Subject: Self-driving cleaning robot for solar parks

Hello,

We build service machines to order for owners of ground-mounted solar parks. Each order is for a single customer, about 60 machines a year in all. We need a self-driving robot that brushes the panels dry, as most sites have no water.

The tables measure 4.4 m up the slope, and we want that covered in one pass. They are tilted 25 to 35 degrees, with the lower edge 0.7 m above the ground. All rows face the same way. The robot works up one aisle and down the next, so the glass lies on its left and then on its right. Aisles are 3 m wide. The machine may take up 2.4 m on the ground with its running gear turned, and its centre must turn within a 6.5 m radius.

The ground is rough grass with slopes up to 8 degrees in any direction, ruts 30 mm deep under one side, and stones that need 200 mm of clearance. The brush must stay on the glass over those ruts, and nothing hard may come within 40 mm of it. Total mass must stay below 2.6 t for the trailer.

We expect 900 m of row an hour, 4.5 km/h between rows, and six hours on a charge at an average draw of 4.5 kW. The depots have 96 V, 100 A chargers. Electrical units must meet IP54. People walk the aisles, so the robot must stop before it reaches anyone in its path. One person must be able to change worn brushes on site with hand tools.

The maker is a general machinery builder that cuts, forms, machines, welds, paints and assembles. It has the usual outside suppliers for castings, forgings, mouldings, extrusions, heat treatment, plating, electronics and drives.

Please send us a proposal.

Regards,
Purchasing

The designer's answer:

## Where the brush has to be

A 30° table with its lower edge 1.5 m from the robot's centreline has its middle 3.4 m out and 1.8 m up. The arm's wrist then stands 2.50 m out and 2.3 m high. At 25° it needs 2.64 m, at 35° 2.36 m.

A 30 mm rut under the wheels nearest the table rolls the 1,592 mm track by 30/1,592 rad about the other wheels. Over the 4.54 m effective lever to the glass that is 86 mm. The shoulder would have to swing the whole arm at every rut, so the head floats 100 mm each way. The tilt joint must also level the roller by 1.1°, or its ends stand 42 mm off.

I allow 117 kg for head and carrier, plus 15 kg for dirt, ice and bristle force. The whole machine is taken at 2.4 t.

## Main choices

| Question | Chosen | Rejected, and why |
|---|---|---|
| Turning | Six driven wheels, front pair steered | Skid steering: 0.7 × 23.5 kN × 0.93 m = 15.3 kNm of scrub; rated traction gives 5.9 kNm |
| Holding the head | Near its middle | At one end: the two 40 × 80 × 4 rails sag about 115 mm over 4.46 m, against 4.0 mm on the longer overhang now |
| Roller | Two halves with a middle bearing | One 4.4 m span: first bending speed about 259 rpm, below the 300 rpm it runs at; halves reach about 1,030 |
| Shoulder | Electric cylinder | The elbow's geared drive: 3.5 kNm rated, about 8.1 needed. Hydraulics: a leak would land on the glass |

## A carrier for ruts and slopes

One front axle and a rear tandem carry 31-inch tyres. Each wheel has a 400 mm swinging arm and a 140 N/mm coil-over damper, with 45 mm of bump and 40 mm of droop.

At full bump a front wheel carries 3,580 + 45 × 140 = 9.88 kN, 408 mm outboard of its strut. That is 4.0 kNm (3.7 at the rear), or 190 MPa in the 60 mm pivot shaft if it took everything. A tube welded between the hull's bosses shares the bending.

The front wheels steer 25° about kingpins 186 mm inboard of the tyre's middle. The inner wheel sets the radius: 2,360/tan 25° + 610 = 5.7 m.

## An arm that changes sides

A slewing column carries a boom of 1,620 mm and a forearm of 1,100 mm. Slewing 170° each way serves both hands. On the far side it stops 10° short of square. Tilt and swivel can still lay the roller along the slope line, but the float then runs 4 to 6° off the glass's normal.

The roller's middle lies 160 mm up the slope from the swivel. At 120 mm the head's lower end would come 40 mm nearer the front wheels and battery doors. The arm lifts the head before it slews across the hull: left low, the head would strike the deck's wing some 45° off square.

The column is 248 mm wide inside because the cylinder's 236 mm trunnion block swings there. The boom is a 230 × 140 box of 4 mm plate. With the arm stretched level it sees about 55 MPa at the shoulder hub's holes, leaving the hub out.

| Axis | Needed | Available, rated |
|---|---|---|
| Wheels | 3.3 kN for 8° + 2.4 kN rolling | 6 × 480 Nm / 0.388 m = 7.4 kN |
| Steering | 100 mm step at full bump: 0.9 × 9.88 kN × 0.186 m = 1.7 kNm | 1.0 kNm, 2.0 peak |
| Slew | 8.6 kNm of arm × sin 8° = 1.2 kNm | 3 kNm |
| Shoulder | 9.81 × (132 × 3.55 + 35 × 2.97 + 70 × 2.4 + 90 × 1.0) = 8.1 kNm | 25 kN × 0.447 m = 11.2 kNm with the boom level; 8.9 at the upper end |
| Elbow | 1.6 kNm at work, 3.5 with the forearm level | 3.5 kNm, 5 peak |
| Tilt | 1.3 kNm | 3.5 kNm |
| Swivel | 102 kg, 0.27 m off axis at 35°: 155 Nm | 300 Nm |
| Float | 102 kg less the 35 kg balancer: 0.66 kN | 1.5 kN |

Masses in these lines are estimates. Elbow and tilt share one reducer type, so customers stock one spare. Its 30 mm bore also takes the head's feed through the tilt joint.

## A brush that can be renewed on site

Sixteen 275 mm modules make the 200 mm roller. Each is two half shells screwed together through the core, so they come off with the roller in place. A 1.5 kW gearmotor gives 4.8 × 10 × 0.9 = 43 Nm, or about 100 N of bristle drag per metre. It drives through a toothed belt tensioned by two jack screws.

The middle bearing leaves 36 mm between modules. A fixed lath brush with bristles 26 mm wide sweeps there; spreading bristles must cover the rest.

The float's four profile rail guides need true seats, so their pads are faced in the welded carrier.

## Making sixty a year

Orders vary and quantities are small, so most pieces are cut, bent and welded without dedicated tooling.

| Pieces | Material | Process and what it asks |
|---|---|---|
| Hull sides, column, boom, forearm, wheel arms, yokes | Structural steel S355 | Laser cut, some bent, welded to turned hubs and sawn drums; bosses and beams locate in cut seats |
| Battery boxes, end panels, cabinet | Mild steel S235 | Laser cut and bent |
| Cross beams, deck rails | Mild steel S235 | Sawn tube; thin walls take rivet nuts |
| Decks and their hatches, carrier, head feet | Aluminium 5052-H32 | Laser cut, bent where needed; feet milled at their seats |
| Pivot shafts, main pins | Hardened shaft steel | Sawn from ground bar, ends tapped |
| Kingpins, trunnions | 42CrMo4 | Turned, induction hardened, ground |
| Bushes | Phosphor bronze | Turned, bore and seat in one chucking |
| Head rails, roller cores | Aluminium 6061-T6 | Sawn tube, drilled |
| Roller journals and sockets | Steel C45 | Turned, knurled for their press fit |
| Drum caps | Aluminium 3003-H14 | Spun |

The slew drive needs flat seats on two large weldments. Their pockets are milled in the loose plates, and 2 mm of epoxy grout takes up the welding distortion. Pivot and shoulder bores are bored in line after welding.

## Power, cables and stopping

Two 96 V, 200 Ah packs hold 38.4 kWh. The 30 cells of each, about 54 × 174 × 207 mm, take 58 of the case's 123 litres. Working up 8° takes (5.7 kN × 0.28 m/s + 1.35 kW)/0.8 + 0.6 kW = 4.3 kW, with 80% drive efficiency assumed.

Drives, reducers, batteries, sensors and controllers are bought. Four torsion cables hang through the slew ring. They twist at most 180° over 740 mm, or 243° a metre, against the 360° they allow. Loops serve the shoulder, elbow and swivel, and clamps keep the wheel cables inboard of the tyres.

A safety controller reads the stop buttons, the radio stop, a PL d scanner at nose and tail, and the nose camera. That camera is only PL c, so it can't guard the nose alone; it stays for what lies below the scanner's level. An inclinometer lets it draw in the arm's reach as the slope grows.

## Assembly and service

The welded hull takes its shafts, wheel stations, electrics and decks. The column follows on its slew drive, then cylinder, boom, forearm, wrist and carrier. The head is built aside, lifted under the carrier, and settles in wide holes before its screws are tightened.

The 180 kg packs roll out through side doors on tracks with stop screws. Deck hatches open over the hull's two trays of electrics.

## Check against the brief

| Target | Verdict |
|---|---|
| 4.4 m in one pass | Met in width: the modules span 16 × 275 + 36 = 4,436 mm, 18 mm past each edge, where modules of 270 mm would leave 22 mm unswept at each. Whether steering and arm can hold the head that closely is to be tested, as is the strip at the middle bearing |
| Tables of 25–35°, both hands | Met for reach on level ground: 2.64 m needed, where even a 7° slope allows 2.95 m; the far-side pass, where the float runs slanted until the slew reaches 180°, is to be tested |
| 2.4 m width | Met: 1.86 m straight, 2.1 m at full lock |
| 6.5 m radius | Met: 5.7 m |
| 8° slopes | Traction met. Reach met off the middle of the aisle: where the ground rises 8° towards a 25° table, the middle would need about 2.95 m, with 2.8 allowed, so the robot drives 0.25 m nearer there. That takes 2.70 m and leaves 1.5 − 0.25 − 0.93 = 0.32 m beside the table. Stability to be tested, with an estimated tipping margin of 1.5 |
| 30 mm ruts | Stroke met, 86 of 100 mm; the response of float and tilt is to be tested |
| 200 mm clearance | Not shown until the tyres' squash is known. It may take 31 mm: there are 234 mm under the kingpins' screw heads, unloaded, and 231 mm under the yokes' back plates at full bump. It has to be worked out from the tyre maker's data for the 9.88 kN that a front wheel carries there |
| 40 mm from glass | Not settled on the near side: with the roller parallel to the glass, new and unpressed bristles leave 50 mm at the lath brush's screw heads, so press and wear together may take 10 mm. The press under the float's force, and the bristle length at which modules are changed, have to be worked out. Missed on the far side if press and wear take more than 3 mm, as the slanted head leaves only 43 mm there. The slew must reach 180° on that side to square the head. Its cables would twist by only 170°, but the arm's way over the hull to that place has to be worked out. Over ruts missed unless the tilt keeps up: the end plates stand 58 mm off the glass, and one end drops 42 mm until the tilt levels it. The head's range sensors must steer the tilt while the wheel still drops; the lag allowed has to be worked out |
| 2.6 t | To be weighed: the pieces are estimated at just under 2.4 t |
| 900 m/h, 4.5 km/h | Speeds met: 1,008 m/h along a row, which leaves about 6 minutes an hour for changing rows, and 5.1 km/h; row changes and cleaning result to be tested |
| Six hours at 4.5 kW | Met, even with the packs aged to 80% and drained to 10%: 38.4 kWh × 0.8 × 0.9 / 4.5 kW = 6.1 h. Packs of 150 Ah would save 90 kg, but last only 5.8 h at 90% capacity |
| 96 V, 100 A charging | Met: the inlet and charging box are rated for both, and each 200 Ah pack takes 50 A |
| IP54 | Met by the orders, which ask IP54 or better of every electric unit. The hull is vented and only sheds rain, so no unit may count on it |
| Stop for people | Missed for the arm and head, whose path no safety-rated sensor watches. Safety scanners must cover it and stop every drive; their places, fields and inputs have to be worked out, as the safety controller has no socket left. Ahead of the hull and behind it to be tested: 0.8 m expected from full speed, within a 1.5 m field. Behind, nothing safety-rated sees below the scanner's 500 mm, so a sensor for that, and a safety input for it, must be added before the robot may reverse among people |
| Brush change | Met by layout: a pair of half shells, 0.48 kg each, comes off with two M6 screws and a hex key; time to be tested |
| 60 a year | Processes suit it; not costed |

Two weak spots remain. A level forearm uses all of the elbow's rated torque, so that pose is only for passing through, and the arm controller must be set not to hold it. No safety-rated sensor watches the arm's sweep, or what lies below 500 mm behind the hull.

## Not yet fit for aisles with people

The model that follows has no scanners for the arm and head, and no safety-rated sensor for what lies low behind the hull. These hold up its release. Nor does it have the slew's last 10° on the far side. That, the lag allowed to the tilt, the bristles' press and wear, and the tyres' squash must be settled before a customer's machine is built.

design.py (build123d, millimetres) builds the pieces and their assembly, and ends with product, the parts list, where each made piece names the folder of its shop programs. Its other words: bodies: what moves as one, the first standing still; joins: how the copies of a body hold; joints: a tree, each at 0 in the pose drawn; stops: copies that meet at the end of a range; loops: pins that close a linkage; couples: gears, screws, belts and cables; rolls: how it runs on the floor; springs: their two ends; cables: drawn only; order: each copy with the way it comes from, and how far; show: about six seconds of the product at work; along: threaded on before the wire is fixed; yearly: how many are made in a year; spec: the ratings, loads, sizes and flows of such a product; drives: what moves each axis; tools: tool points with their payload. Part 1 of 6:

FILE: design.py
"""Six-wheeled solar array cleaning robot: a steered, sprung carrier with a six-axis arm and a 4.4 m roller brush."""

import math
from collections import defaultdict
from functools import cache, partial

from build123d import *


S235, S355, C45, CRMO = "mild steel S235", "structural steel S355", "steel C45", "alloy steel 42CrMo4"
SHEET_ALU, BAR_ALU, SPUN_ALU = "aluminium 5052-H32", "aluminium 6061-T6", "aluminium 3003-H14"
BRONZE, SHAFTING, RUBBER = "phosphor bronze", "hardened shaft steel", "rubber EPDM"
GREY, DARK, RED, BLACK = "#58626b paint", "#35363d paint", "#f0301e paint", "#1b1c20 paint"
WHITE, LIGHT, SILVER, ZINC, PLASTIC = "#cfd2d8 paint", "#aab2bc paint", "aluminium", "zinc steel", "black plastic"

X, Y, Z = Vector(1, 0, 0), Vector(0, 1, 0), Vector(0, 0, 1)
SIDES = (-1, 1)
CUT = Mode.SUBTRACT
ON_FACE = (Align.CENTER, Align.CENTER, Align.MIN)
PITCH = {3: 0.5, 4: 0.7, 5: 0.8, 6: 1, 8: 1.25, 10: 1.5, 12: 1.75, 14: 2, 16: 2, 20: 2.5, 22: 1.5}
CLEAR = {3: 3.4, 4: 4.5, 5: 5.5, 6: 6.6, 8: 9, 10: 11, 12: 13.5, 14: 15.5, 16: 17.5, 20: 22, 22: 22.5}
WELD_PLAY = 0.4  # round a boss or beam in its laser-cut seat
# Cut edges that lie open to the hand are broken 0.3 to 0.5 before coating; they are drawn square


# ---------------------------------------------------------------- planes and patterns

def sin(degrees):
    return math.sin(math.radians(degrees))


def cos(degrees):
    return math.cos(math.radians(degrees))


def level(z):
    return Plane.XY.offset(z)


def front(y):
    """Faces -Y; its coordinates are x and z."""
    return Plane.XZ.offset(-y)


def side(x):
    """Faces +X; its coordinates are y and z."""
    return Plane.YZ.offset(x)


def at(plane, u=0, v=0, facing=1, turn=0):
    """A place on a plane, on its face (1) or its back (-1)."""
    return plane.location * Pos(u, v) * Rot(0, 0 if facing > 0 else 180, 0) * Rot(0, 0, turn)


def slope(start, angle):
    """The plane that rises at an angle from the point (x, z)."""
    return Plane((start[0], 0, start[1]), (cos(angle), 0, sin(angle)), (-sin(angle), 0, cos(angle)))


def radial(radius, angle, z):
    """The plane that touches a drum about Z."""
    return Plane((radius * cos(angle), radius * sin(angle), z), (0, 0, 1), (cos(angle), sin(angle), 0))


def polar(length, angle, start=(0, 0)):
    return start[0] + length * cos(angle), start[1] + length * sin(angle)


def ring(pcd, count, first=0, centre=(0, 0)):
    return [polar(pcd / 2, first + 360 * k / count, centre) for k in range(count)]


def grid(us, vs):
    return [(u, v) for u in us for v in vs]


def both(size, middle=0):
    return middle - size, middle + size


def moved(points, u, v, turn=0):
    return [(u + a * cos(turn) - b * sin(turn), v + a * sin(turn) + b * cos(turn)) for a, b in points]


def tangent(point, centre, radius, hand):
    """Length and angle of the line from a point that touches a circle on its left (1) or right (-1)."""
    far = math.dist(point, centre)
    angle = math.atan2(centre[1] - point[1], centre[0] - point[0]) + hand * math.asin(radius / far)
    return math.sqrt(far**2 - radius**2), math.degrees(angle)


def drum_meets(diameter, offset):
    """How far from a drum's axis a plate that passes it at an offset ends."""
    return math.sqrt(diameter**2 / 4 - offset**2)


# ---------------------------------------------------------------- features

def shape(corners, mode=Mode.ADD):
    """Sketches a closed outline; a corner is (u, v), or (u, v, radius) if it is rounded."""
    points, edges, ends = [Vector(*c[:2]) for c in corners], [], []
    for k, (corner, p) in enumerate(zip(corners, points)):
        a, b = (points[k - 1] - p).normalized(), (points[(k + 1) % len(points)] - p).normalized()
        radius, half = corner[2] if len(corner) > 2 else 0, a.get_angle(b) / 2
        back = radius * cos(half) / sin(half)
        ends.append((p + a * back, p + (a + b).normalized() * (radius / sin(half) - radius), p + b * back))
    for k, (start, middle, end) in enumerate(ends):
        if (start - ends[k - 1][2]).length > 1e-6:
            edges.append(Edge.make_line(ends[k - 1][2], start))
        if (end - start).length > 1e-6:
            edges.append(Edge.make_three_point_arc(start, middle, end))
    face = Face(Wire(edges))
    add(face if face.normal_at().Z > 0 else -face, mode=mode)


def rect(u0, u1, v0, v1, r=0, mode=Mode.ADD):
    shape([(u0, v0, r), (u1, v0, r), (u1, v1, r), (u0, v1, r)], mode)


def mirrored(half):
    """The whole outline from its right half."""
    return [*half, *[(-c[0], *c[1:]) for c in reversed(half)]]


def holes(d, points, mode=CUT):
    with Locations(*points):
        Circle(d / 2, mode=mode)


def slots(length, width, angle, points):
    with Locations(*points):
        SlotOverall(length, width, rotation=angle, mode=CUT)


def strip(line, t, r):
    """Sketches the section of a bent sheet that lies to the left of a line, with inside radius r."""
    points = [Vector(*p) for p in line]
    ways = [(b - a).normalized() for a, b in zip(points, points[1:])]
    near, far = [], []
    for p, a, b in zip(points, [ways[0], *ways], [*ways, ways[-1]]):
        q, turn = p + Z.cross(a + b) * (t / (1 + a.dot(b))), a.cross(b).Z
        radii = (0, 0) if abs(turn) < 1e-9 else (r + t, r) if turn > 0 else (r, r + t)
        near.append((p.X, p.Y, radii[0]))
        far.append((q.X, q.Y, radii[1]))
    shape(near + far[::-1])


def edge(plane, u, v, heading):
    """The edge of a sheet at (u, v): its y points off the sheet, toward the heading."""
    return Plane(at(plane, u, v, turn=heading - 90))


def beyond(rim, angle, t, r):
    """The plane of the flange past a bend; a positive angle folds toward the sheet's upper face."""
    height = t + r if angle > 0 else -r
    return Plane(rim.location * Pos(0, 0, height) * Rot(angle, 0, 0) * Pos(0, 0, -height))


def flange(rim, width, angle, t, r, length=0, outline=None):
    """Bends a flange onto an edge of a sheet, and gives the flange's far edge."""
    with BuildSketch(Plane(rim.location * Rot(90, 0, 0))) as cut_edge:
        rect(*both(width / 2), 0, t)
    hinge = rim.from_local_coords((0, 0, t + r if angle > 0 else -r))
    revolve(cut_edge.sketch, Axis(hinge, rim.x_dir * math.copysign(1, angle)), abs(angle))
    leaf = beyond(rim, angle, t, r)
    with BuildSketch(leaf) as blank:
        shape(outline or [(-width / 2, 0), (width / 2, 0), (width / 2, length), (-width / 2, length)])
    extrude(blank.sketch, t, dir=leaf.z_dir)
    return edge(leaf, 0, length, 90)


def block(x0, x1, y0, y1, z0, z1, r=0, mode=Mode.ADD):
    with BuildSketch(level(z0)) as plan:
        rect(x0, x1, y0, y1, r)
    extrude(plan.sketch, z1 - z0, mode=mode)


def rod(plane, d, length, points=((0, 0),), mode=Mode.ADD):
    """Cylinders that stand on a plane; a negative length runs into it."""
    with Locations(*[at(plane, u, v, length) for u, v in points]):
        Cylinder(d / 2, abs(length), align=ON_FACE, mode=mode)


def drill(plane, d, depth, points=((0, 0),)):
    """Holes from a plane, along its normal (against it if depth is negative)."""
    rod(plane, d, depth, points, CUT)


def turned(profile, mode=Mode.ADD):
    """Revolves corners (radius, z) about Z."""
    with BuildSketch(Plane.XZ) as half:
        shape(profile)
    revolve(half.sketch, Axis.Z, mode=mode)


def stepped(steps, bore=0, lead=1):
    """A turned piece from z = 0 through steps (diameter, z of its end), with lead-in chamfers on its ends and bore."""
    starts = [0, *[z for _, z in steps]]
    outside = [(d / 2, z) for (d, end), start in zip(steps, starts) for z in (start, end)]
    first, (last, top) = outside[0][0], outside[-1]
    inside = [(bore / 2 + lead, top), (bore / 2, top - lead), (bore / 2, lead), (bore / 2 + lead, 0)] if bore else [(0, top), (0, 0)]
    turned([(first - lead, 0), (first, lead), *outside[1:-1], (last, top - lead), (last - lead, top), *inside])


def seat(d, t, u=0, v=0, lead=1):
    """A bored seat through a plate, with a lead-in at its upper face."""
    drill(level(0), d, t, [(u, v)])
    with Locations((u, v, t - lead)):
        Cone(d / 2, d / 2 + lead, lead, align=ON_FACE, mode=CUT)


def box_tube(w, h, wall, length):
    """A rectangular hollow section along X, centred, that lies on z = 0."""
    with BuildSketch(Plane.YZ) as section:
        rect(*both(w / 2), 0, h, 2 * wall)
        rect(*both(w / 2 - wall), wall, h - wall, wall, CUT)
    extrude(section.sketch, length / 2, both=True)


def tapped(plane, d, depth, points=((0, 0),), male=False):
    """The threads of a bought part, as drill() or rod() draws them."""
    return [{"male": male, "d": d, "pitch": PITCH[d], "from": tuple(plane.from_local_coords((u, v, 0))),
             "to": tuple(plane.from_local_coords((u, v, depth)))} for u, v in points]


# ---------------------------------------------------------------- the parts list and the order of assembly

PIECES, MAKERS, TRAVEL = {}, {}, 600
places, bodies = defaultdict(list), defaultdict(list)
joins, order, joints, loops, couples, drives, springs, stops, cables = ([] for _ in range(9))


def listed(**entry):
    """Enters the function make_side_plate in the parts list as "Side plate"."""
    def enter(make):
        make = cache(make)
        make.title = make.__name__.removeprefix("make_").replace("_", " ").capitalize()
        PIECES[make.title] = entry if "bought" in entry else {"folder": make.__name__.removeprefix("make_"), **entry}
        MAKERS[make.title] = make
        return make
    return enter


def made(material, finish, **more):
    return listed(material=material, finish=finish, **more)


def bought(name, finish, grams, material="steel", **more):
    return listed(bought=name, finish=finish, grams=grams, material=material, **more)


def copies(title):
    piece = MAKERS[title]()
    return [place * piece for place in places[title]]


class Group:
    """A sub-assembly: its frame in the product, the body that it moves with, and its steps in order."""

    def __init__(self, name, frame, body):
        self.name, self.frame, self.body, self.steps = name, frame, body, []

    def point(self, *p):
        return tuple((self.frame * Pos(Vector(*p))).position)

    def way(self, v):
        return tuple(Vector(self.point(v)) - self.frame.position)

    def copy(self, piece, spot, body=None):
        title = piece if isinstance(piece, str) else piece.title
        places[title].append(self.frame * spot)
        bodies[body or self.body].append(name := f"{title}-{len(places[title])}")
        return name

    def step(self, names, way, travel=TRAVEL, then=()):
        if then:
            self.steps.append({"put": names, "path": [self.way(move) for move in (way * travel, *then)]})
        else:
            self.steps.append({"put": names, "from": self.way(way), "travel": travel})

    def put(self, piece, spot, way=None, body=None, travel=TRAVEL, then=(), **held):
        """Adds a copy that comes from a way (else from its own +Z), joined by weld=, press= or glue= to earlier ones."""
        name = self.copy(piece, spot, body)
        self.step([name], Plane(spot).z_dir if way is None else way, travel, then)
        joins.extend([name, other, kind] for kind, others in held.items() for other in others)
        return name

    def pour(self, piece, spot, into):
        """Adds a bed of resin, which bonds to the piece that it is poured into."""
        self.put(piece, spot, glue=[into])
        self.steps[-1]["in_place"] = "poured"

    def unit(self, spot, parts, way=None):
        """Adds the parts (piece, body) of one bought unit in one step."""
        names = [self.copy(piece, spot, body) for piece, body in parts]
        self.step(names, Plane(spot).z_dir if way is None else way)
        return names

    def fasten(self, title, plane, points=((0, 0),), facing=1, body=None, then=()):
        """Adds screws or nuts that bear on a plane."""
        title = standard(title)
        self.step([self.copy(title, at(plane, u, v, facing), body) for u, v in points], plane.z_dir * facing, screw_length(title) + 20, then)

    def fasten_on_washers(self, title, d, plane, points, facing=1, then=()):
        self.fasten(f"Washer M{d}", plane, points, facing, then=then)
        self.fasten(title, plane.offset(facing * WASHERS[d][2]), points, facing, then=then)

    def mount(self, group, way, travel=TRAVEL, then=()):
        order.append({"group": group.name, "steps": group.steps})
        self.step([f"@{group.name}"], way, travel, then)

    def joint(self, name, on, moves, point, axis, span=None, kind="hinge", **more):
        joints.append({"name": name, "type": kind, "on": on, "moves": moves, "at": self.point(point), "axis": self.way(axis),
                       **({"range": span} if span else {}), **more})


# ---------------------------------------------------------------- standard fasteners
# Cap screws are of class 12.9 and button screws of 10.9; every screw without a lock nut is set with medium thread locker.

CAP_HEADS = {3: (5.5, 2.5), 4: (7, 3), 5: (8.5, 4), 6: (10, 5), 8: (13, 6), 10: (16, 8), 12: (18, 10), 14: (21, 12), 16: (24, 14), 20: (30, 17)}
BUTTON_HEADS = {4: (7.6, 2.2, 2.5), 5: (9.5, 2.75, 3), 6: (10.5, 3.3, 4), 8: (14, 4.4, 5)}
NUTS = {5: (8, 4.7), 12: (18, 10.8), 14: (21, 12.8)}
LOCK_NUT_HEIGHTS = {5: 6.2, 14: 17}
WASHERS = {6: (6.4, 12, 1.6), 8: (8.4, 16, 1.6)}


def hexagon(across, z, height, mode=Mode.ADD):
    with BuildSketch(level(z)) as flats:
        RegularPolygon(across / 2, 6, major_radius=False)
    extrude(flats.sketch, height, mode=mode)


def cap_screw(d, length):
    head, key = CAP_HEADS[d]
    with BuildPart() as screw:
        turned([(0, -length), (d / 2, -length), (d / 2, 0), (head / 2, 0), (head / 2, 0.9 * d), (head / 2 - 0.1 * d, d), (0, d)])
        hexagon(key, 0.45 * d, d, CUT)
    return screw.part


def button_screw(d, length):
    head, height, key = BUTTON_HEADS[d]
    with BuildPart() as screw:
        turned([(0, -length), (d / 2, -length), (d / 2, 0), (head / 2, 0), (head / 2, 0.2 * height), (0.65 * key, height), (0, height)])
        hexagon(key, 0.35 * height, height, CUT)
    return screw.part


def set_screw(d, length):
    with BuildPart() as screw:
        rod(level(0), d, -length)
        hexagon(d / 2, -0.4 * length, length, CUT)
    return screw.part


def nut(d):
    with BuildPart() as blank:
        hexagon(NUTS[d][0], 0, NUTS[d][1])
        drill(level(0), d, NUTS[d][1])
    return blank.part


def lock_nut(d):
    with BuildPart() as blank:
        add(nut(d))
        rod(level(0), 0.9 * NUTS[d][0], LOCK_NUT_HEIGHTS[d])
        drill(level(0), d, LOCK_NUT_HEIGHTS[d])
    return blank.part


def dowel(d, length):
    with BuildPart() as pin:
        stepped([(d, length)], lead=0.1 * d)
    return pin.part


def hard_dowel(d, length):
    title = f"Dowel {d}x{length}"
    PIECES[title] = {"bought": f"hardened dowel pin ISO 8734, {d} m6 x {length}", "finish": "steel", "material": "steel",
                     "grams": round(0.0062 * d * d * length)}
    MAKERS[title] = partial(dowel, d, length)
    return title


def washer(d):
    bore, outside, t = WASHERS[d]
    with BuildPart() as disc:
        rod(level(0), outside, t)
        drill(level(0), bore, t)
    return disc.part


FASTENERS = {"Screw": ("ISO4762", cap_screw), "Button screw": ("ISO7380", button_screw), "Set screw": ("ISO4026", set_screw),
             "Nut": ("ISO4032", nut), "Lock nut": ("ISO7040", lock_nut), "Washer": ("ISO7089", washer)}


def screw_length(title):
    return int(title.rpartition("x")[2]) if "x" in title else 0


def standard(title):
    """Enters a fastener such as "Screw M8x20" in the parts list."""
    kind, size = title.rsplit(" ", 1)
    norm, maker = FASTENERS[kind]
    PIECES[title] = {"bought": f"{norm} {size}", "finish": ZINC}
    MAKERS[title] = partial(maker, *map(int, size.lstrip("M").split("x")))
    return title


# A wall thinner than its screw carries a flush rivet nut; the bulge that setting raises behind the wall is left out
NUT_HOLE, NUT_LENGTH = {5: 7, 6: 9, 8: 11}, {5: 10, 6: 12, 8: 14}


def rivet_nut(d):
    with BuildPart() as sleeve:
        rod(level(0), NUT_HOLE[d], -NUT_LENGTH[d])
        drill(level(0), d, -NUT_LENGTH[d])
    return sleeve.part


def set_nuts(group, d, wall, plane, points, facing=1):
    """Sets rivet nuts in a wall, from the face that lies on a plane."""
    title = f"Rivet nut M{d}"
    PIECES[title] = {"bought": f"knurled rivet nut M{d} with a flush head, for a {NUT_HOLE[d]} mm hole", "finish": ZINC, "material": "steel",
                     "grams": d - 3, "threads": tapped(level(0), d, -NUT_LENGTH[d])}
    MAKERS[title] = partial(rivet_nut, d)
    names = [group.copy(title, at(plane, u, v, facing)) for u, v in points]
    group.step(names, plane.z_dir * facing, 30)
    joins.extend([name, wall, "crimp"] for name in names)


@bought("grease nipple DIN 71412 A M6", ZINC, 3, threads=tapped(level(0), 6, -6, male=True))
def make_grease_nipple():
    with BuildPart() as nipple:
        turned([(0, -6), (3, -6), (3, 3), (2.2, 5), (3.25, 7.5), (2, 10), (0, 10)])
        hexagon(7, 0, 3)
    return nipple.part


# ================================================================ bought electrics

STEM, STEM_LENGTH = 22, 24  # M22 x 1.5 of panel devices, for 22.5 holes to IEC 60947-5-1
STEM_THREAD = tapped(level(0), STEM, -STEM_LENGTH, male=True)
FOOT_T, FOOT_REACH, SOCKET_H = 4, 16, 18  # of cased units
SOCKET_D, POWER_SOCKET_D, FEED_SOCKET_D, PACK_SOCKET_D = 22, 28, 36, 44  # for 30, 60, 100 and 200 A


def socket_rows(along, across=1, v=0, d=SOCKET_D):
    """Sockets (u, v, diameter), with a finger's room between them."""
    pitch = d + 14
    return [((i - (along - 1) / 2) * pitch, v + (j - (across - 1) / 2) * pitch, d) for j in range(across) for i in range(along)]


# length, width, height, sockets
POWER_DRIVER, BRUSH_DRIVER = (180, 130, 60, socket_rows(3, d=POWER_SOCKET_D)), (130, 90, 45, socket_rows(3, d=POWER_SOCKET_D))
SERVO_DRIVER, CONVERTER = (130, 90, 45, socket_rows(3)), (180, 110, 60, socket_rows(3))
CONTROLLER, COMPUTER, RADIO = (220, 150, 50, socket_rows(5, 3)), (200, 150, 70, socket_rows(5, 3)), (130, 100, 45, socket_rows(2, 2))
POWER_BOX = (280, 200, 130, socket_rows(6, 1, -58, POWER_SOCKET_D) + socket_rows(6, 1, -18) + socket_rows(4, 1, 42, PACK_SOCKET_D))
INCLINOMETER = (70, 60, 35, socket_rows(1))
CHARGE_BOX = (160, 110, 70, [(-55, 0, SOCKET_D), (-10, 0, FEED_SOCKET_D), (40, 0, FEED_SOCKET_D)])
ARM_FUSES = (180, 130, 45, socket_rows(4, 1, -28) + socket_rows(2, 1, 20, FEED_SOCKET_D))
HEAD_FUSES = (130, 90, 45, [(-46, 0, SOCKET_D), (-14, -21, SOCKET_D), (-10, 18, POWER_SOCKET_D), (34, 0, FEED_SOCKET_D)])
REFLECTOR = (150, 50, 4)
SPACER_H = 10
BOARD_T = 1.6
HEAD_BOARD, HEADER_H = (90, 60), 7
HEAD_HEADERS = {**dict(enumerate(grid((-26, -13, 0, 13, 26), [22]))), "bus": (-20, -22)}


def feet(case):
    return grid(both(case[0] / 2 + FOOT_REACH / 2), both(case[1] / 2 - 12))


def cased(case):
    """A sealed case with a foot plate, cooling ribs and keyed round sockets on its lid."""
    length, width, height, sockets = case
    with BuildPart() as unit:
        block(*both(length / 2 + FOOT_REACH), *both(width / 2), 0, FOOT_T, 5)
        block(*both(length / 2), *both(width / 2), FOOT_T, height, 8)
        for y in both(width / 2 - 10):
            block(*both(length / 2 - 10), *both(2, y), height, height + 6)
        for u, v, d in sockets:
            rod(level(height), d, SOCKET_H, [(u, v)])
        drill(level(0), CLEAR[5], FOOT_T, feet(case))
    return unit.part


@bought("servo driver 96 V 30 A, 70 A peak, CAN, torque-off and brake output, 60 A plugs, IP65", DARK, 1800, "aluminium")
def make_power_driver():
    return cased(POWER_DRIVER)


@bought("servo driver 24-110 V 35 A peak, CAN, torque-off and brake output, IP65", DARK, 700, "aluminium")
def make_servo_driver():
    return cased(SERVO_DRIVER)


@bought("brushless driver 96 V 25 A, 50 A peak, CAN and torque-off, 60 A plugs, IP65", DARK, 900, "aluminium")
def make_brush_driver():
    return cased(BRUSH_DRIVER)


@bought("DC-DC converter 96 V to 24 V 600 W, IP65", SILVER, 1500, "aluminium")
def make_control_converter():
    return cased(CONVERTER)


@bought("fuse box 96 V 100 A: branches of 25, 16, 16 and 40 A, and a tap for 24 V and CAN, IP65", BLACK, 1100, "aluminium")
def make_arm_fuse_box():
    return cased(ARM_FUSES)


@bought("fuse box 96 V 40 A: branches of 25, 16 and 10 A, IP65", BLACK, 450, "aluminium")
def make_head_fuse_box():
    return cased(HEAD_FUSES)


@bought("power distribution unit 96 V 300 A with branch fuses, precharge, insulation monitor and two contactors with mirror contacts, IP65", BLACK, 6500, "aluminium")
def make_power_box():
    return cased(POWER_BOX)


@bought("charging box 96 V 100 A with fuse, two-pole contactor with mirror contact, and pilot and plug lock control, IP65", BLACK, 1700, "aluminium")
def make_charging_box():
    return cased(CHARGE_BOX)


@bought("mobile machine controller 24 V with CAN, inputs and lamp outputs, IP65", BLACK, 1400, "aluminium")
def make_controller():
    return cased(CONTROLLER)


@bought("navigation computer 24 V 40 W with RTK receiver and inertial unit, IP65", SILVER, 2200, "aluminium")
def make_navigation_computer():
    return cased(COMPUTER)


@bought("vision computer 24 V 45 W with four camera ports, Ethernet and CAN, IP65", SILVER, 2000, "aluminium")
def make_vision_computer():
    return cased(COMPUTER)


@bought("safety controller 24 V, PL e: pulsed two-channel stop, scanner and pilot inputs, CANopen Safety, monitored reset, contactor feedback, contactor and torque-off outputs, IP65",
        "yellow plastic", 900, "PA6")
def make_safety_controller():
    return cased(CONTROLLER)


@bought("two-axis safety inclinometer 24 V 1 W, PL d, two channels, CANopen Safety, IP67", "yellow plastic", 250, "PA6")
def make_inclinometer():
    return cased(INCLINOMETER)


@bought("radio stop receiver 24 V 5 W, PL d, with two safety outputs and a data modem, IP65", "yellow plastic", 500, "PA6")
def make_radio_receiver():
    return cased(RADIO)


ISOLATOR, ISOLATOR_FLANGE, ISOLATOR_SOCKETS = (240, 80, 100), 16, socket_rows(4, d=PACK_SOCKET_D)
ISOLATOR_SCREWS = grid(both(ISOLATOR[0] / 2 + ISOLATOR_FLANGE / 2), both(30))
ISOLATOR_NAME = "battery isolator, four poles 96 V 200 A, with a padlockable handle, IP67"


@bought(ISOLATOR_NAME, PLASTIC, 2000, "PA6")
def make_isolator():
    length, width, depth = ISOLATOR
    with BuildPart() as switch:
        block(*both(length / 2 + ISOLATOR_FLANGE), *both(width / 2 + ISOLATOR_FLANGE), 0, FOOT_T, 6)
        block(*both(length / 2), *both(width / 2), -depth, 0, 8)
        for u, v, d in ISOLATOR_SOCKETS:
            rod(level(-depth), d, -SOCKET_H, [(u, v)])
        drill(level(0), CLEAR[5], FOOT_T, ISOLATOR_SCREWS)
    return switch.part


@bought(ISOLATOR_NAME, "red plastic", 120, "PA6")
def make_isolator_handle():
    with BuildPart() as handle:
        rod(level(FOOT_T), 76, 14)
        block(-9, 9, -48, 48, FOOT_T + 14, FOOT_T + 40, 6)
        drill(side(-9), 9, 18, [(30, FOOT_T + 28)])
    return handle.part


def fit_case(group, piece, case, plane, u, v, turn=0):
    """Screws a cased unit to a plate, and gives the places of its sockets."""
    spot = at(plane, u, v, turn=turn)
    group.put(piece, spot)
    group.fasten("Screw M5x10", Plane(spot).offset(FOOT_T), feet(case))
    return [group.frame * spot * Pos(a, b, case[2] + SOCKET_H) for a, b, _ in case[3]]


@bought("panel nut M22x1.5", PLASTIC, 4, "PA6", threads=tapped(level(0), STEM, 6))
def make_panel_nut():
    with BuildPart() as ring_nut:
        hexagon(28, 0, 6)
        drill(level(0), STEM, 6)
    return ring_nut.part


def fit_device(group, piece, spot, panel_t, then=()):
    """Passes a device through a panel, draws it tight with its nut, and gives the place of its plug."""
    group.put(piece, spot)
    group.put(make_panel_nut, at(Plane(spot).offset(-panel_t), facing=-1), travel=2 * STEM_LENGTH, then=then)
    return group.frame * at(Plane(spot).offset(-STEM_LENGTH), facing=-1)


def on_stem(profile):
    """A round panel device from its corners (radius, z) above the panel."""
    with BuildPart() as device:
        turned([(0, -STEM_LENGTH), (STEM / 2, -STEM_LENGTH), (STEM / 2, 0), *profile, (0, profile[-1][1])])
    return device.part


@bought("emergency stop button, two break contacts 24 V 3 A, IP65", "red plastic", 70, "PA6", threads=STEM_THREAD)
def make_stop_button():
    return on_stem([(20, 0), (20, 12), (12, 14), (12, 26), (22, 28), (22, 44, 10)])


@bought("pilot lamp 24 V 0.5 W, IP65", "green plastic", 20, "PC", threads=STEM_THREAD)
def make_pilot_lamp():
    return on_stem([(16, 0), (16, 16, 8)])


@bought("pilot lamp 24 V 0.5 W, red, IP65", "red plastic", 20, "PC", threads=STEM_THREAD)
def make_charging_lamp():
    return make_pilot_lamp()


@bought("push button 24 V 2 A, IP65", "chrome", 30, threads=STEM_THREAD)
def make_push_button():
    return on_stem([(14, 0), (14, 5), (9, 5), (9, 8)])


@bought("key switch 24 V 5 A, IP65", PLASTIC, 120, "PA6", threads=STEM_THREAD)
def make_key_switch():
    return on_stem([(32, 0), (30, 12), (18, 18), (16, 42, 5)])


@bought("RTK antenna 5 V, IP67", "white plastic", 250, "ASA", threads=STEM_THREAD)
def make_satellite_antenna():
    return on_stem([(22, 0), (22, 35), (40, 40), (40, 68, 22)])


@bought("signal tower 24 V 5 W, IP65", "#e6d8de plastic", 350, "PC", threads=STEM_THREAD)
def make_signal_tower():
    return on_stem([(30, 0), (30, 20), (20, 28), (20, 70), (28, 76), (28, 200, 12)])


@bought("whip antenna for radio stop and data link, IP65", PLASTIC, 60, "PA6", threads=STEM_THREAD)
def make_whip_antenna():
    return on_stem([(15, 0), (15, 20), (6, 40), (3, 295)])


@bought("ultrasonic range sensor 24 V 1 W, IP67", "chrome", 90, threads=STEM_THREAD)
def make_range_sensor():
    return on_stem([(17, 0), (17, 8), (15, 8), (15, 55, 2)])


@bought("radar edge sensor 24 V 2 W, IP67", DARK, 300, "aluminium", threads=STEM_THREAD)
def make_tip_sensor():
    return on_stem([(20, 0), (20, 60), (34, 66), (34, 140), (30, 140), (30, 150), (36, 150), (36, 185, 8)])


@bought("LED work lamp 24 V 18 W, IP67", DARK, 420, "aluminium", threads=STEM_THREAD)
def make_work_lamp():
    with BuildPart() as lamp:
        with BuildSketch():
            shape(mirrored([(38, -38), (57, -16), (57, 16), (38, 38)]))
        extrude(amount=26)
        block(-33, 33, -25, 25, 20, 26, 10, CUT)
        rod(level(26), 7, 2, grid(both(45), both(16)))  # the heads of its bezel's screws
        rod(level(0), STEM, -STEM_LENGTH)
    return lamp.part


@bought("LED work lamp 24 V 18 W, IP67", "#c9d0da plastic", 30, "PC")
def make_lamp_lens():
    with BuildPart() as lens:
        block(-33, 33, -25, 25, 20, 27, 10)
    return lens.part


def fit_lamp(group, spot, panel_t):
    group.unit(spot, [(make_work_lamp, None), (make_lamp_lens, None)])
    group.put(make_panel_nut, at(Plane(spot).offset(-panel_t), facing=-1), travel=2 * STEM_LENGTH)
    return group.frame * at(Plane(spot).offset(-STEM_LENGTH), facing=-1)


def reflector():
    length, width, t = REFLECTOR
    with BuildPart() as plate:
        block(*both(length / 2), *both(width / 2), 0, t, 6)
        drill(level(0), 5, t, grid(both(length / 2 - 16), [0]))
    return plate.part


@bought("self-adhesive reflector plate 150 x 50, red", "#ff3218 plastic", 30, "acrylic")
def make_red_reflector():
    return reflector()


@bought("self-adhesive reflector plate 150 x 50, white", "white plastic", 30, "acrylic")
def make_white_reflector():
    return reflector()


# Sensors that are screwed from behind their panel, with the plug between the screws
SENSOR_SCREWS, SENSOR_DEPTH, PLUG_HOLE = grid(both(28), [0]), 12, 24
SENSOR_THREADS = tapped(level(0), 6, SENSOR_DEPTH, SENSOR_SCREWS)


def sensor_holes(u, v, turn=0):
    holes(CLEAR[6], moved(SENSOR_SCREWS, u, v, turn))
    holes(PLUG_HOLE, [(u, v)])


def sensor_base(screws=SENSOR_SCREWS, plug=16):
    drill(level(0), 6, SENSOR_DEPTH, screws)
    rod(level(0), plug, -14)


def fit_sensor(group, piece, spot, panel_t, screws=SENSOR_SCREWS):
    group.put(piece, spot)
    group.fasten("Screw M6x12", Plane(spot).offset(-panel_t), screws, -1)
    return group.frame * at(Plane(spot).offset(-14), facing=-1)


def depth_camera():
    with BuildPart() as camera:
        block(-55, 55, -32, 32, 0, 50, 8)
        block(-30, 30, -22, 22, 44, 50, 4, CUT)
        sensor_base()
    return camera.part


@bought("safety depth camera 24 V 13 W, PL c, with a protective field, two safety outputs and Ethernet, IP67", LIGHT, 520, "aluminium", threads=SENSOR_THREADS)
def make_nose_camera():
    return depth_camera()


@bought("depth camera 24 V 5 W, IP67", LIGHT, 450, "aluminium", threads=SENSOR_THREADS)
def make_tail_camera():
    return depth_camera()


@bought("outdoor safety laser scanner 24 V 7 W, PL d, 275 degrees, 4 m protective field, two safety outputs, on its bracket, IP67",
        "yellow paint", 1500, "aluminium", threads=SENSOR_THREADS)
def make_safety_scanner():  # it hangs head down and scans level, 500 above the ground and clear of the grass
    with BuildPart() as scanner:
        block(-56, 56, -130, 25, 0, 16, 8)
        block(-56, 56, -130, -40, 16, 126, 10)
        with Locations(at(front(-130), 0, 71)):
            Cone(40, 50, 60, align=ON_FACE)
        sensor_base()
    return scanner.part


@bought("dome lidar 24 V 12 W, IP67", BLACK, 1100, "aluminium", threads=SENSOR_THREADS)
def make_dome_lidar():
    with BuildPart() as lidar:
        turned([(0, 0), (62, 0), (62, 165, 45), (0, 165)])
        sensor_base()
    return lidar.part


@bought("corner lidar on its post 24 V 8 W, IP67", BLACK, 1200, "aluminium", threads=SENSOR_THREADS)
def make_corner_lidar():
    with BuildPart() as lidar:
        turned([(0, 0), (42, 0), (42, 122), (0, 122)])
        sensor_base()
    return lidar.part


@bought("corner lidar on its post 24 V 8 W, IP67", "white plastic", 150, "ASA")
def make_lidar_collar():
    with BuildPart() as collar:
        turned([(0, 122), (45, 122), (68, 136, 4), (48, 154), (0, 154)])
    return collar.part


@bought("corner lidar on its post 24 V 8 W, IP67", PLASTIC, 250, "PC")
def make_lidar_dome():
    with BuildPart() as dome:
        turned([(0, 154), (46, 154), (46, 220, 42), (0, 220)])
    return dome.part


@bought("driving camera on pedestal 24 V 6 W, IP67", DARK, 1600, "aluminium", threads=SENSOR_THREADS)
def make_pedestal_camera():
    with BuildPart() as camera:
        with BuildSketch(Plane.XZ):
            shape(mirrored([(62, 0), (56, 125), (36, 160)]))
        extrude(amount=45, both=True)
        rod(level(160), 40, 20, [(20, 0)])
        block(-14, 54, -45, 35, 180, 255, 10)
        rod(front(-45), 44, 12, [(20, 218)])
        sensor_base()
    return camera.part


INLET_SCREWS = grid(both(40), [0])


@bought("charging inlet 96 V 100 A with pilot contacts, plug lock and cap, IP67", PLASTIC, 450, "PA6", threads=tapped(level(0), 6, SENSOR_DEPTH, INLET_SCREWS))
def make_charging_inlet():
    with BuildPart() as inlet:
        with BuildSketch():
            SlotOverall(130, 76)
        extrude(amount=16)
        rod(level(16), 62, 26)
        block(25, 50, -14, 14, 16, 36)
        sensor_base(INLET_SCREWS, FEED_SOCKET_D)
    return inlet.part


@bought("hooded stereo camera 24 V 8 W, IP67", LIGHT, 1300, "aluminium", threads=SENSOR_THREADS)
def make_hooded_camera():
    with BuildPart() as camera:
        with BuildSketch():
            shape([(-60, -38), (70, -38), (110, 18), (110, 44), (-60, 44)])
        extrude(amount=84)
        block(62, 111, -39, 40, 4, 80, mode=CUT)
        rod(side(62), 32, 14, grid([2], (23, 61)))
        sensor_base()
    return camera.part


@bought("laser scanner 24 V 10 W, IP67", BLACK, 1100, "aluminium", threads=SENSOR_THREADS)
def make_laser_scanner():
    with BuildPart() as scanner:
        block(-70, 70, -45, 45, 0, 100, 14)
        sensor_base()
    return scanner.part


RAIL_SENSOR_SCREWS = grid(both(36), [0])


@bought("side radar 24 V 3 W, IP67", DARK, 180, "PA6")
def make_rail_sensor():
    with BuildPart() as sensor:
        block(-44, 44, -14, 14, 0, FOOT_T, 5)
        block(-22, 22, -30, 30, FOOT_T, 44, 8)
        rod(side(22), 28, 8, [(0, 28)])
        rod(side(-22), 12, -8, [(0, 30)])
        drill(level(0), CLEAR[5], FOOT_T, RAIL_SENSOR_SCREWS)
    return sensor.part


PORT_D, SMALL_PORT_D, LARGE_PORT_D, RAIL_PORT_D, CABLE_SLOT = 44, 32, 80, 16, (130, 64)


def cable_bush(hole, bore, rim):
    with BuildPart() as bush:
        turned([(bore / 2, -10), (hole / 2, -10, 1), (hole / 2, 0), (rim / 2, 0), (rim / 2, 4, 2), (bore / 2, 4, 2)])
    return bush.part


@bought("cable grommet for a 44 mm hole", "black rubber", 10, RUBBER)
def make_grommet():
    return cable_bush(PORT_D, 36, 54)


@bought("cable grommet for a 32 mm hole", "black rubber", 10, RUBBER)
def make_small_grommet():
    return cable_bush(SMALL_PORT_D, 27, 40)


@bought("cable grommet for an 80 mm hole", "black rubber", 25, RUBBER)
def make_large_grommet():
    return cable_bush(LARGE_PORT_D, 72, 92)


@bought("cable grommet for a 16 mm hole", "black rubber", 3, RUBBER)
def make_rail_grommet():
    return cable_bush(RAIL_PORT_D, 11, 22)


@bought("oval cable grommet for a 130 x 64 mm slot", "black rubber", 30, RUBBER)
def make_oval_grommet():
    length, width = CABLE_SLOT
    with BuildPart() as bush:
        for z, height, lip in ((-6, 6, 0), (0, 3, 12)):
            with BuildSketch(level(z)):
                SlotOverall(length + lip, width + lip)
                SlotOverall(length - 6, width - 6, mode=CUT)
            extrude(amount=height)
    return bush.part


@bought("blind grommet for a 32 mm hole", "black rubber", 6, RUBBER)
def make_blind_grommet():
    with BuildPart() as plug:
        turned([(0, -8), (SMALL_PORT_D / 2, -8, 1), (SMALL_PORT_D / 2, 0), (20, 0), (20, 2, 1), (0, 2)])
    return plug.part


def fit_grommet(group, plane, sheet, u=0, v=0, facing=1, piece=make_grommet):
    group.put(piece, at(plane, u, v, facing), travel=30, press=[sheet])


def board_holes(board):
    return grid(both(board[0] / 2 - 5), both(board[1] / 2 - 5))


def bare_board(board):
    with BuildPart() as laminate:
        with BuildSketch():
            Rectangle(*board)
            holes(3.2, board_holes(board))
        extrude(amount=BOARD_T)
    return laminate.part


@made("FR4", "green plastic")
def make_head_board():
    return bare_board(HEAD_BOARD)


@bought("hexagon spacer M3x10, male and female", "brass", 2, "brass",
        threads=tapped(level(0), 3, -6, male=True) + tapped(level(SPACER_H), 3, -7))
def make_board_spacer():
    with BuildPart() as spacer:
        hexagon(5.5, 0, SPACER_H)
        rod(level(0), 3, -6)
        drill(level(SPACER_H), 3, -7)
    return spacer.part


# The board lies in a sealed box, whose lid has its own gasket and a membrane entry over each header
CASE_ROOM, CASE_H, CASE_WALL, CASE_LID_T, CASE_POST, ENTRY_D = (16, 5), 40, 2, 3, 10, 7.5


def case_halves(board):
    return [size / 2 + room for size, room in zip(board, CASE_ROOM)]


def case_screws(board):
    return grid(*[both(half - CASE_POST / 2) for half in case_halves(board)])


def board_case(board):
    half_x, half_y = case_halves(board)
    with BuildPart() as tub:
        block(*both(half_x), *both(half_y), 0, CASE_H, 4)
        block(*both(half_x - CASE_WALL), *both(half_y - CASE_WALL), CASE_WALL, CASE_H, 2, CUT)
        rod(level(CASE_WALL), CASE_POST - 1, CASE_H - CASE_WALL, case_screws(board))
        drill(level(CASE_H), 3, -10, case_screws(board))
        drill(level(0), CLEAR[3], CASE_WALL, board_holes(board))
    return tub.part


def case_lid(board, headers):
    half_x, half_y = case_halves(board)
    with BuildPart() as lid:
        block(*both(half_x), *both(half_y), 0, CASE_LID_T, 4)
        drill(level(0), CLEAR[3], CASE_LID_T, case_screws(board))
        drill(level(0), ENTRY_D, CASE_LID_T, headers.values())
    return lid.part


@bought("junction box 122 x 70 x 40 with brass inserts, IP66", "light grey plastic", 70, "PC", threads=tapped(level(CASE_H), 3, -10, case_screws(HEAD_BOARD)))
def make_head_case():
    return board_case(HEAD_BOARD)


@bought("junction box lid 122 x 70 with membrane entries", "light grey plastic", 30, "PC")
def make_head_case_lid():
    return case_lid(HEAD_BOARD, HEAD_HEADERS)


def fit_board(group, pieces, board, headers, spot):
    """Fits box, board and lid; the spacers pass through the box's floor and hold it down."""
    tub, laminate, lid = pieces
    top = CASE_WALL + SPACER_H + BOARD_T
    group.put(tub, spot)
    for u, v in board_holes(board):
        group.put(make_board_spacer, spot * Pos(u, v, CASE_WALL))
    group.put(laminate, spot * Pos(0, 0, top - BOARD_T))
    group.fasten("Screw M3x6", Plane(spot).offset(top), board_holes(board))
    group.put(lid, spot * Pos(0, 0, CASE_H))
    group.fasten("Screw M3x10", Plane(spot).offset(CASE_H + CASE_LID_T), case_screws(board))
    return {name: group.frame * spot * Pos(u, v, top + HEADER_H) for name, (u, v) in headers.items()}


# ================================================================ servos and reducers

class Servo:
    """A flange-mounted servo with brake and absolute encoder; its shaft points to -Z."""

    def __init__(self, square, length, pilot, pcd, screw, shaft):
        self.square, self.length, self.pilot, self.screw, self.shaft = square, length, pilot, screw, shaft
        self.screws, self.flange_t, self.reach = ring(pcd, 4, 45), 8, 30
        self.plug = at(side(square / 2 + 16), 0, length - 30)

    def stator(self):
        radius = self.square / 2 - 2
        with BuildPart() as motor:
            block(*both(self.square / 2), *both(self.square / 2), 0, self.flange_t, 4)
            turned([(0, -3), (self.pilot / 2, -3), (self.pilot / 2, 0), (radius, 0), (radius, self.length - 50),
                    (radius - 2, self.length - 50), (radius - 2, self.length, 5), (0, self.length)])
            rod(Plane(self.plug), SOCKET_D, -25)
            drill(level(-3), self.shaft + 0.1, 20)
            drill(level(15), 0.55 * self.square + 1, self.length - 70)
            drill(level(0), CLEAR[self.screw], self.flange_t, self.screws)
        return motor.part

    def rotor(self):
        with BuildPart() as shaft:
            rod(level(-self.reach), self.shaft, self.reach + 16)
            rod(level(15.1), 0.55 * self.square, self.length - 70.2)
            self.key()
        return shaft.part

    def key(self, z=0, top=-6, mode=Mode.ADD):
        block(0, self.shaft / 2 + 2, -2.5, 2.5, z - self.reach, z + top, mode=mode)

    def coupling(self, start, face):
        """The keyed input shaft of a gear that takes this servo on its face."""
        rod(level(start), self.shaft + 14, face - 5 - start)
        drill(level(face - self.reach), self.shaft, self.reach)
        self.key(face, 0, CUT)

    def recess(self, start, face, x=0):
        """The room, pilot and tapped holes in that gear's case."""
        drill(level(start), self.shaft + 14.1, face - start, [(x, 0)])
        drill(level(face), self.pilot + 0.04, -4, [(x, 0)])
        drill(level(face), self.screw, -16, moved(self.screws, x, 0))

    def threads(self, plane, x=0):
        return tapped(plane, self.screw, -16, moved(self.screws, x, 0))


RING_T, SPIGOT_PLAY, OUTPUT_Z, PILOT_H = 12, 0.15, -24, 5  # a reducer's spigot is as long as its seat is thick
# Two dowels slide to the floors of their holes in a reducer's output, two diameters deep, and are set with anaerobic retaining compound, so that no
# press loads its bearings. The plate on it is bored for the pilot, and takes one dowel in a bored hole and the other in a radial slot,
# all cut in one set-up: both dowels bear torque, and their distance may be off by half the slot's travel
DOWEL_BOND, DOWEL_PROUD, DOWEL_PLAY, DOWEL_TRAVEL = 0.02, 8, 0.03, 1


class Reducer:
    """A sealed reducer with its own output bearings; its flange bears on z = 0 and its output faces -Z. A hollow one has its servo beside the bore."""

    def __init__(self, servo, ratio, spigot, flange, body, length, screws, output, pilot, output_screws, dowels, hollow=(0, 0)):
        self.bore, self.servo_x = hollow
        self.servo, self.ratio, self.spigot, self.body, self.length, self.output, self.pilot = servo, ratio, spigot, body, length, output, pilot
        self.flange_d, self.flange_t = flange
        self.screw, self.screws = screws
        self.output_screw, self.output_screws = output_screws
        self.dowel, self.dowels = dowels
        self.dowel_depth, self.dowel_hole = 2 * self.dowel, self.dowel + DOWEL_PLAY
        self.output_threads = tapped(level(OUTPUT_Z), self.output_screw, 24, self.output_screws)

    def case(self):
        spigot, rim, body = self.spigot / 2 - SPIGOT_PLAY / 2, self.flange_d / 2, self.body / 2
        neck, half, waist = 0.75 * self.servo.square, self.servo.square / 2, 0.75 * self.length
        back = [(body, waist, 5), (0, waist)] if self.bore else [(body, 0.65 * self.length), (neck, waist), (neck, self.length), (0, self.length)]
        with BuildPart() as housing:
            turned([(0, -RING_T), (spigot - 1, -RING_T), (spigot, 1 - RING_T), (spigot, 0), (rim, 0), (rim, self.flange_t), (body, self.flange_t), *back])
            if self.bore:
                block(*both(half, self.servo_x), *both(half), 0.5 * self.length, self.length, 4)
                drill(level(0), self.bore, self.length)
            drill(level(-RING_T), self.output + 0.1, RING_T + 30.1)
            drill(level(0), CLEAR[self.screw], self.flange_t, self.screws)
            self.servo.recess(30, self.length, self.servo_x)
        return housing.part

    def output_flange(self):
        with BuildPart() as carrier:
            rod(level(OUTPUT_Z), self.output, 30 - OUTPUT_Z)
            rod(level(OUTPUT_Z), self.pilot - 0.2, -PILOT_H)
            drill(level(OUTPUT_Z), self.output_screw, 24, self.output_screws)
            drill(level(OUTPUT_Z), self.dowel + DOWEL_BOND, self.dowel_depth, self.dowels)
            if self.bore:
                drill(level(30), self.bore, OUTPUT_Z - PILOT_H - 30)
            else:
                drill(level(30), 20.1, -20)
        return carrier.part

    def input_shaft(self):
        with BuildPart() as sun:
            if not self.bore:
                rod(level(10.1), 20, 25)
            self.servo.coupling(30.1, self.length)
        return sun.part

    def output_holes(self):
        holes(CLEAR[self.output_screw], self.output_screws)
        holes(self.dowel_hole, self.dowels[:1])
        slots(self.dowel_hole + DOWEL_TRAVEL, self.dowel_hole, 0, self.dowels[1:])


SERVO_1000 = Servo(square=80, length=175, pilot=70, pcd=90, screw=6, shaft=19)
SERVO_400 = Servo(square=60, length=135, pilot=50, pcd=70, screw=5, shaft=14)
LARGE = Reducer(SERVO_1000, ratio=1500, spigot=190, flange=(240, 18), body=196, length=150, screws=(10, ring(218, 10)),
                output=150, pilot=50, output_screws=(12, [p for k, p in enumerate(ring(122, 12)) if k % 6]), dowels=(12, ring(122, 2)),
                hollow=(30, -58))
SMALL = Reducer(SERVO_400, ratio=300, spigot=100, flange=(150, 12), body=104, length=75, screws=(8, ring(128, 6, 30)),
                output=84, pilot=25, output_screws=(8, ring(64, 8, 22.5)), dowels=(8, ring(64, 2)))
STEER = Reducer(SERVO_400, ratio=1000, spigot=134, flange=(190, 14), body=136, length=85, screws=(10, ring(164, 8, 22.5)),
                output=116, pilot=40, output_screws=(10, ring(90, 8, 22.5)), dowels=(10, ring(90, 2)))
LARGE_SERVO = "servo motor 96 V 1 kW 3.2 Nm 3000 rpm with brake and absolute encoder, flange 80, IP65"
SMALL_SERVO = "servo motor 48-96 V 400 W 1.27 Nm 3000 rpm with brake and absolute encoder, flange 60, IP65"
LARGE_GEAR = "hollow-shaft planetary reducer 1500:1, 3500 Nm, with an offset input stage, a lined 30 mm cable bore and tapered output bearings"
SMALL_GEAR = "cycloidal reducer 300:1, 310 Nm, with crossed roller bearing"
STEER_GEAR = "planetary steering reducer 1000:1, 1000 Nm and 2000 at the peak, with tapered output bearings for 30 kN of thrust"


@bought(LARGE_SERVO, BLACK, 3000, "aluminium")
def make_large_stator():
    return SERVO_1000.stator()


@bought(LARGE_SERVO, "steel", 900)
def make_large_rotor():
    return SERVO_1000.rotor()


@bought(SMALL_SERVO, BLACK, 1400, "aluminium")
def make_small_stator():
    return SERVO_400.stator()


@bought(SMALL_SERVO, "steel", 400)
def make_small_rotor():
    return SERVO_400.rotor()


@bought(LARGE_GEAR, BLACK, 19000, threads=SERVO_1000.threads(level(LARGE.length), LARGE.servo_x))
def make_large_reducer():
    return LARGE.case()


@bought(LARGE_GEAR, "steel", 7000, threads=LARGE.output_threads)
def make_large_output():
    return LARGE.output_flange()


@bought(LARGE_GEAR, "steel", 600)
def make_large_input():
    return LARGE.input_shaft()


@bought(SMALL_GEAR, BLACK, 3800, threads=SERVO_400.threads(level(SMALL.length)))
def make_small_reducer():
    return SMALL.case()


@bought(SMALL_GEAR, "steel", 2000, threads=SMALL.output_threads)
def make_small_output():
    return SMALL.output_flange()


@bought(SMALL_GEAR, "steel", 150)
def make_small_input():
    return SMALL.input_shaft()


@bought(STEER_GEAR, BLACK, 8600, threads=SERVO_400.threads(level(STEER.length)))
def make_steering_reducer():
    return STEER.case()


@bought(STEER_GEAR, "steel", 4200, threads=STEER.output_threads)
def make_steering_output():
    return STEER.output_flange()


@bought(STEER_GEAR, "steel", 200)
def make_steering_input():
    return STEER.input_shaft()


LARGE.parts = make_large_reducer, make_large_output, make_large_input, make_large_stator, make_large_rotor
SMALL.parts = make_small_reducer, make_small_output, make_small_input, make_small_stator, make_small_rotor
STEER.parts = make_steering_reducer, make_steering_output, make_steering_input, make_small_stator, make_small_rotor
LARGE.fixings, SMALL.fixings, STEER.fixings = ("Screw M10x30", "Screw M6x20"), ("Screw M8x22", "Screw M5x16"), ("Screw M10x25", "Screw M5x16")
LARGE.rating, SMALL.rating = {"rated": 3500, "peak": 5000, "speed": 12}, {"rated": 300, "peak": 600, "speed": 60}
STEER.rating = {"rated": 1000, "peak": 2000, "speed": 18}  # a 100 mm step at full bump asks 1700 Nm

def fit_gear(group, gear, spot, joint, moves, span, axis, motor_turn=0, output_turn=0):
    """Bolts a reducer and its servo into a seat, sets its dowels, lists the joint that they drive, and gives the place of the servo's plug."""
    case, output, sun, stator, rotor = gear.parts
    rotor_body, input_spot = f"{joint} rotor", spot * Pos(gear.servo_x, 0) * Rot(0, 0, motor_turn)
    motor_spot, output_spot = input_spot * Pos(0, 0, gear.length), spot * Rot(0, 0, output_turn)
    names = [group.copy(case, spot), group.copy(output, output_spot, moves), group.copy(sun, input_spot, rotor_body)]
    group.step(names, Plane(spot).z_dir)
    group.fasten(gear.fixings[0], Plane(spot).offset(gear.flange_t), gear.screws)
    for u, v in gear.dowels:
        floor, aside = output_spot * at(level(OUTPUT_Z + gear.dowel_depth), u, v, -1), Plane(output_spot).y_dir * gear.flange_d
        group.put(hard_dowel(gear.dowel, gear.dowel_depth + DOWEL_PROUD), floor, body=moves, travel=100, then=[aside],
                  glue=[names[1]])  # anaerobic retaining compound
    motor = group.unit(motor_spot, [(stator, None), (rotor, rotor_body)])
    group.fasten(gear.fixings[1], Plane(motor_spot).offset(gear.servo.flange_t), gear.servo.screws)
    group.joint(joint, group.body, moves, spot.position, axis, span)
    group.joint(rotor_body, group.body, rotor_body, input_spot.position, axis)
    couples.append({"follows": rotor_body, "drive": joint, "ratio": gear.ratio, "between": [names[2], names[1]], "unit": True})
    drives.append({"joint": joint, "by": motor, **gear.rating, "brake": True})
    return group.frame * motor_spot * gear.servo.plug


# ================================================================ hull and decks

NOSE_Y, TAIL_Y = -1700, 2080
MID_Y = (NOSE_Y + TAIL_Y) / 2
END_FOR_END = Pos(0, 2 * MID_Y) * Rot(0, 0, 180)
DECK_Z, DECK_T, DECK_R, DECK_HALF = 1120, 4, 5, 778
FRAME_Z = DECK_Z - DECK_T
HULL_HALF, HULL_T, HULL_Z = 330, 4, 303
HULL_IN = HULL_HALF - HULL_T
BEAM, BEAM_WALL = 60, 3
BEAM_Z = FRAME_Z - BEAM
AXLE_YS, AXLE_Z = (-1290, 640, 1500), 388
ARM_WAYS, ARM_LENGTH = (1, -1, -1), 400  # the front arms lead, the others trail
PIVOT_YS = [y + way * ARM_LENGTH for y, way in zip(AXLE_YS, ARM_WAYS)]
STRUT_LENGTH = 500
TURRET_BAY = 330
BEAM_YS = sorted([NOSE_Y + 80, *AXLE_YS, *both(TURRET_BAY), TAIL_Y - 80])
BULKHEAD_T, AXLE_BULKHEAD_Z = 3, 470  # those at the axles leave room below for drawing the struts' lower screws
# The turret's cables hang down the slew axis to just above the belly, and rise in a loop to a cleat on the bulkhead ahead
CLEAT, SLEW_LOOP_Z = at(front(BULKHEAD_T / 2 - TURRET_BAY), 0, 530, -1), 380
CLEAT_SCREWS, CLEAT_BORES = grid(both(49), [0]), [(-2, 24), (-26, 11), (18, 6), (29, 6)]  # a bore's place and diameter
EYE_X, EYE_SEAT_D, EYE_COLLAR_D, EYE_BRACE, EYE_BRACE_T = 640, 30, 38, (340, 100), 4
SILL, LEDGE = (40, 6), (30, 6)  # flat bar
BELLY_T, BELLY_PITCH, DRAIN_D = 3, 1216, 8
BELLY_YS = [MID_Y + k * BELLY_PITCH for k in (-1, 0, 1)]
BELLY_SCREW_YS = (-540, 0, 540)
SILL_X, LEDGE_X = HULL_IN - SILL[0] / 2, HULL_IN - LEDGE[0] / 2
TRAY_YS, TRAY_Z, TRAY_T, TRAY_HALF = (-810, 1070), 515, 6, 370
TRAY_SCREW_YS = both(300)
# Seat and column base get their pockets and pilot bores before welding. The slew drive is bedded in these bare pockets on grout, which cures against its
# waxed faces with the screws slack and so takes up the welds' pull; tightened, they press it with 45 MPa at most
SEAT_T, GROUT_T, SEAT_FACE_D, SEAT_BORE, SEAT_CLAMPS = 20, 2, 436, 353, grid(both(190), both(315))
SEAT_Z = FRAME_Z + SEAT_T
SLEW_SEAT_SCREWS, SLEW_RING_SCREWS = ring(390, 16, 11.25), ring(280, 12, 15)
PIVOT_BOSS_D, STRUT_BOSS_D = 82, 48
WHEEL_PORT_Y, PORT_Z = 200, 760  # cable ports in the hull's sides
BATTERY_PORT_Y, BATTERY_PORT_Z, NOSE_PORT, HIGH_PORT_Z, HIGH_PORT_YS = -150, 879, (-1590, 775), 1000, (-1450, 1650)
HULL_PORTS = [(y + way * WHEEL_PORT_Y, PORT_Z) for y, way in zip(AXLE_YS, ARM_WAYS)] + grid(HIGH_PORT_YS, [HIGH_PORT_Z]) + [NOSE_PORT]

PANEL_T, CREASE_Z, PANEL_LEAN, CHIN = 3, 605, 11, 309
PANEL_TOP, FENDER_Z, ARCH = 1000, 850, (600, 720)
CREASE_HALF, CHIN_HALF = 555, 435
CHIN_PLANE = beyond(edge(Plane.XY, 0, 0, 270), -PANEL_LEAN, PANEL_T, PANEL_T)
PANEL_SPOT = at(front(NOSE_Y + PANEL_T), 0, CREASE_Z)
WINDOW_HALF, WINDOW_ZS, RECESS, RECESS_T = 242, (730, 892), 22, 2
NOSE_CAMERA, KEY_SWITCH, INLET, CHARGING_LAMP = (0, 650), (-385, 795), (425, 775), (370, 835)
NOSE_SCANNER = (-175, 660)  # beside the camera, and clear of the fan's screws
GRILLE_TOP, GRILLE_DEPTH, GRILLE_HALF, GRILLE_SPINE = 62, 190, 340, 5
GRILLE_ANGLE, GRILLE_PITCH, GRILLE_SLOT, GRILLE_RIB, GRILLE_RIBS = 55, 38, 13, 7, (45, 165, 25)  # the ribs' depths on the spine, and the lower one's lean
FAN_V, FAN_SCREWS, FAN_T = 160, grid(both(105), both(105)), 5
SKIRT_T, SKIRT_STOP, FASCIA_HOLE = 2, (-1400, 1010), 12
TAIL_STOPS, TAIL_RESET, ISOLATOR_Z = grid(both(660), [930]), (230, 900), 800
TAIL_CAMERA, TAIL_SCANNER = (0, 910), (0, 660)
FILTER, NOSE_FILTER_XS, TAIL_FILTER_XS = (200, 220, 10), both(218), (-201, 0, 201)

BOX_YS, BOX_ZS, BOX_X, BOX_T = (-480, 180), (380, 972), 880, 3
BOX_KNEE_Z, BOX_TAIL_Y = 590, 580
BOX_LINE = [(BOX_YS[0], BOX_ZS[1]), (BOX_YS[0], BOX_ZS[0]), (BOX_YS[1], BOX_ZS[0]), (BOX_YS[1], BOX_KNEE_Z), (BOX_TAIL_Y, BOX_ZS[1] - 3)]
BOX_WIDTH, BOX_MID = BOX_X - HULL_HALF, (BOX_X + HULL_HALF) / 2
DOOR_FRAME_T, DOOR_T, BOX_ROOF_T = 4, 3, 1.5
DOOR_LINE = [(BOX_YS[0], BOX_ZS[1] + BOX_ROOF_T, 3), (BOX_YS[0], BOX_ZS[0] - 20, 12), (BOX_YS[1], BOX_ZS[0] - 20, 12),
             (BOX_YS[1], BOX_KNEE_Z, 6), (BOX_TAIL_Y + 6, BOX_ZS[1] + BOX_ROOF_T)]
DOOR_SCREWS = [*grid((BOX_YS[0] + 14, BOX_YS[1] - 14), (420, 680, 940)), (BATTERY_PORT_Y, 940), (480, 940)]
# A pack rolls out on two tracks as far as their stop screws; with those out, it rolls on onto a lift table
BATTERY, BATTERY_TRAVEL, BATTERY_EAR, BATTERY_PLUG_X = (500, 560, 440), 180, (28, 8), 150
TRACK, TRACK_YS, TRACK_SINK, TRACK_PIN = (40, 30), both(250), 6, (16, 18, 52)  # width, height; the pin's diameter, length, height
TRACK_Z, TRACK_MID, TRACK_EAR_X, TRACK_EAR_Z = BOX_ZS[0] + BOX_T, 8, BATTERY[0] / 2 + 15, 28
TRACK_SCREW_XS, TRACK_STOP_X = both(180, TRACK_MID), 120 + TRACK_MID
LATCH_X, LATCH_Z, LATCH = 210, 775, (85, 20)  # from the box's middle

WING_ANGLE, WING_SLOPE, WING_LIP = 37, 135, 52
FASCIA_DROP, DECK_GAP = 124, 0.5
FASCIA_Z, LAMP_XS, TAIL_LAMP_X = 1048, (-692, -570, 570, 692), 692
DECK_SCREW_XS, SEAM_ROW = (-700, -420, 420, 700), 15
NOSE_SENSORS = {"pedestal": (-130, -1545), "dome": (170, -1545), "corner": (720, -1545), "antenna": (-600, -1545)}
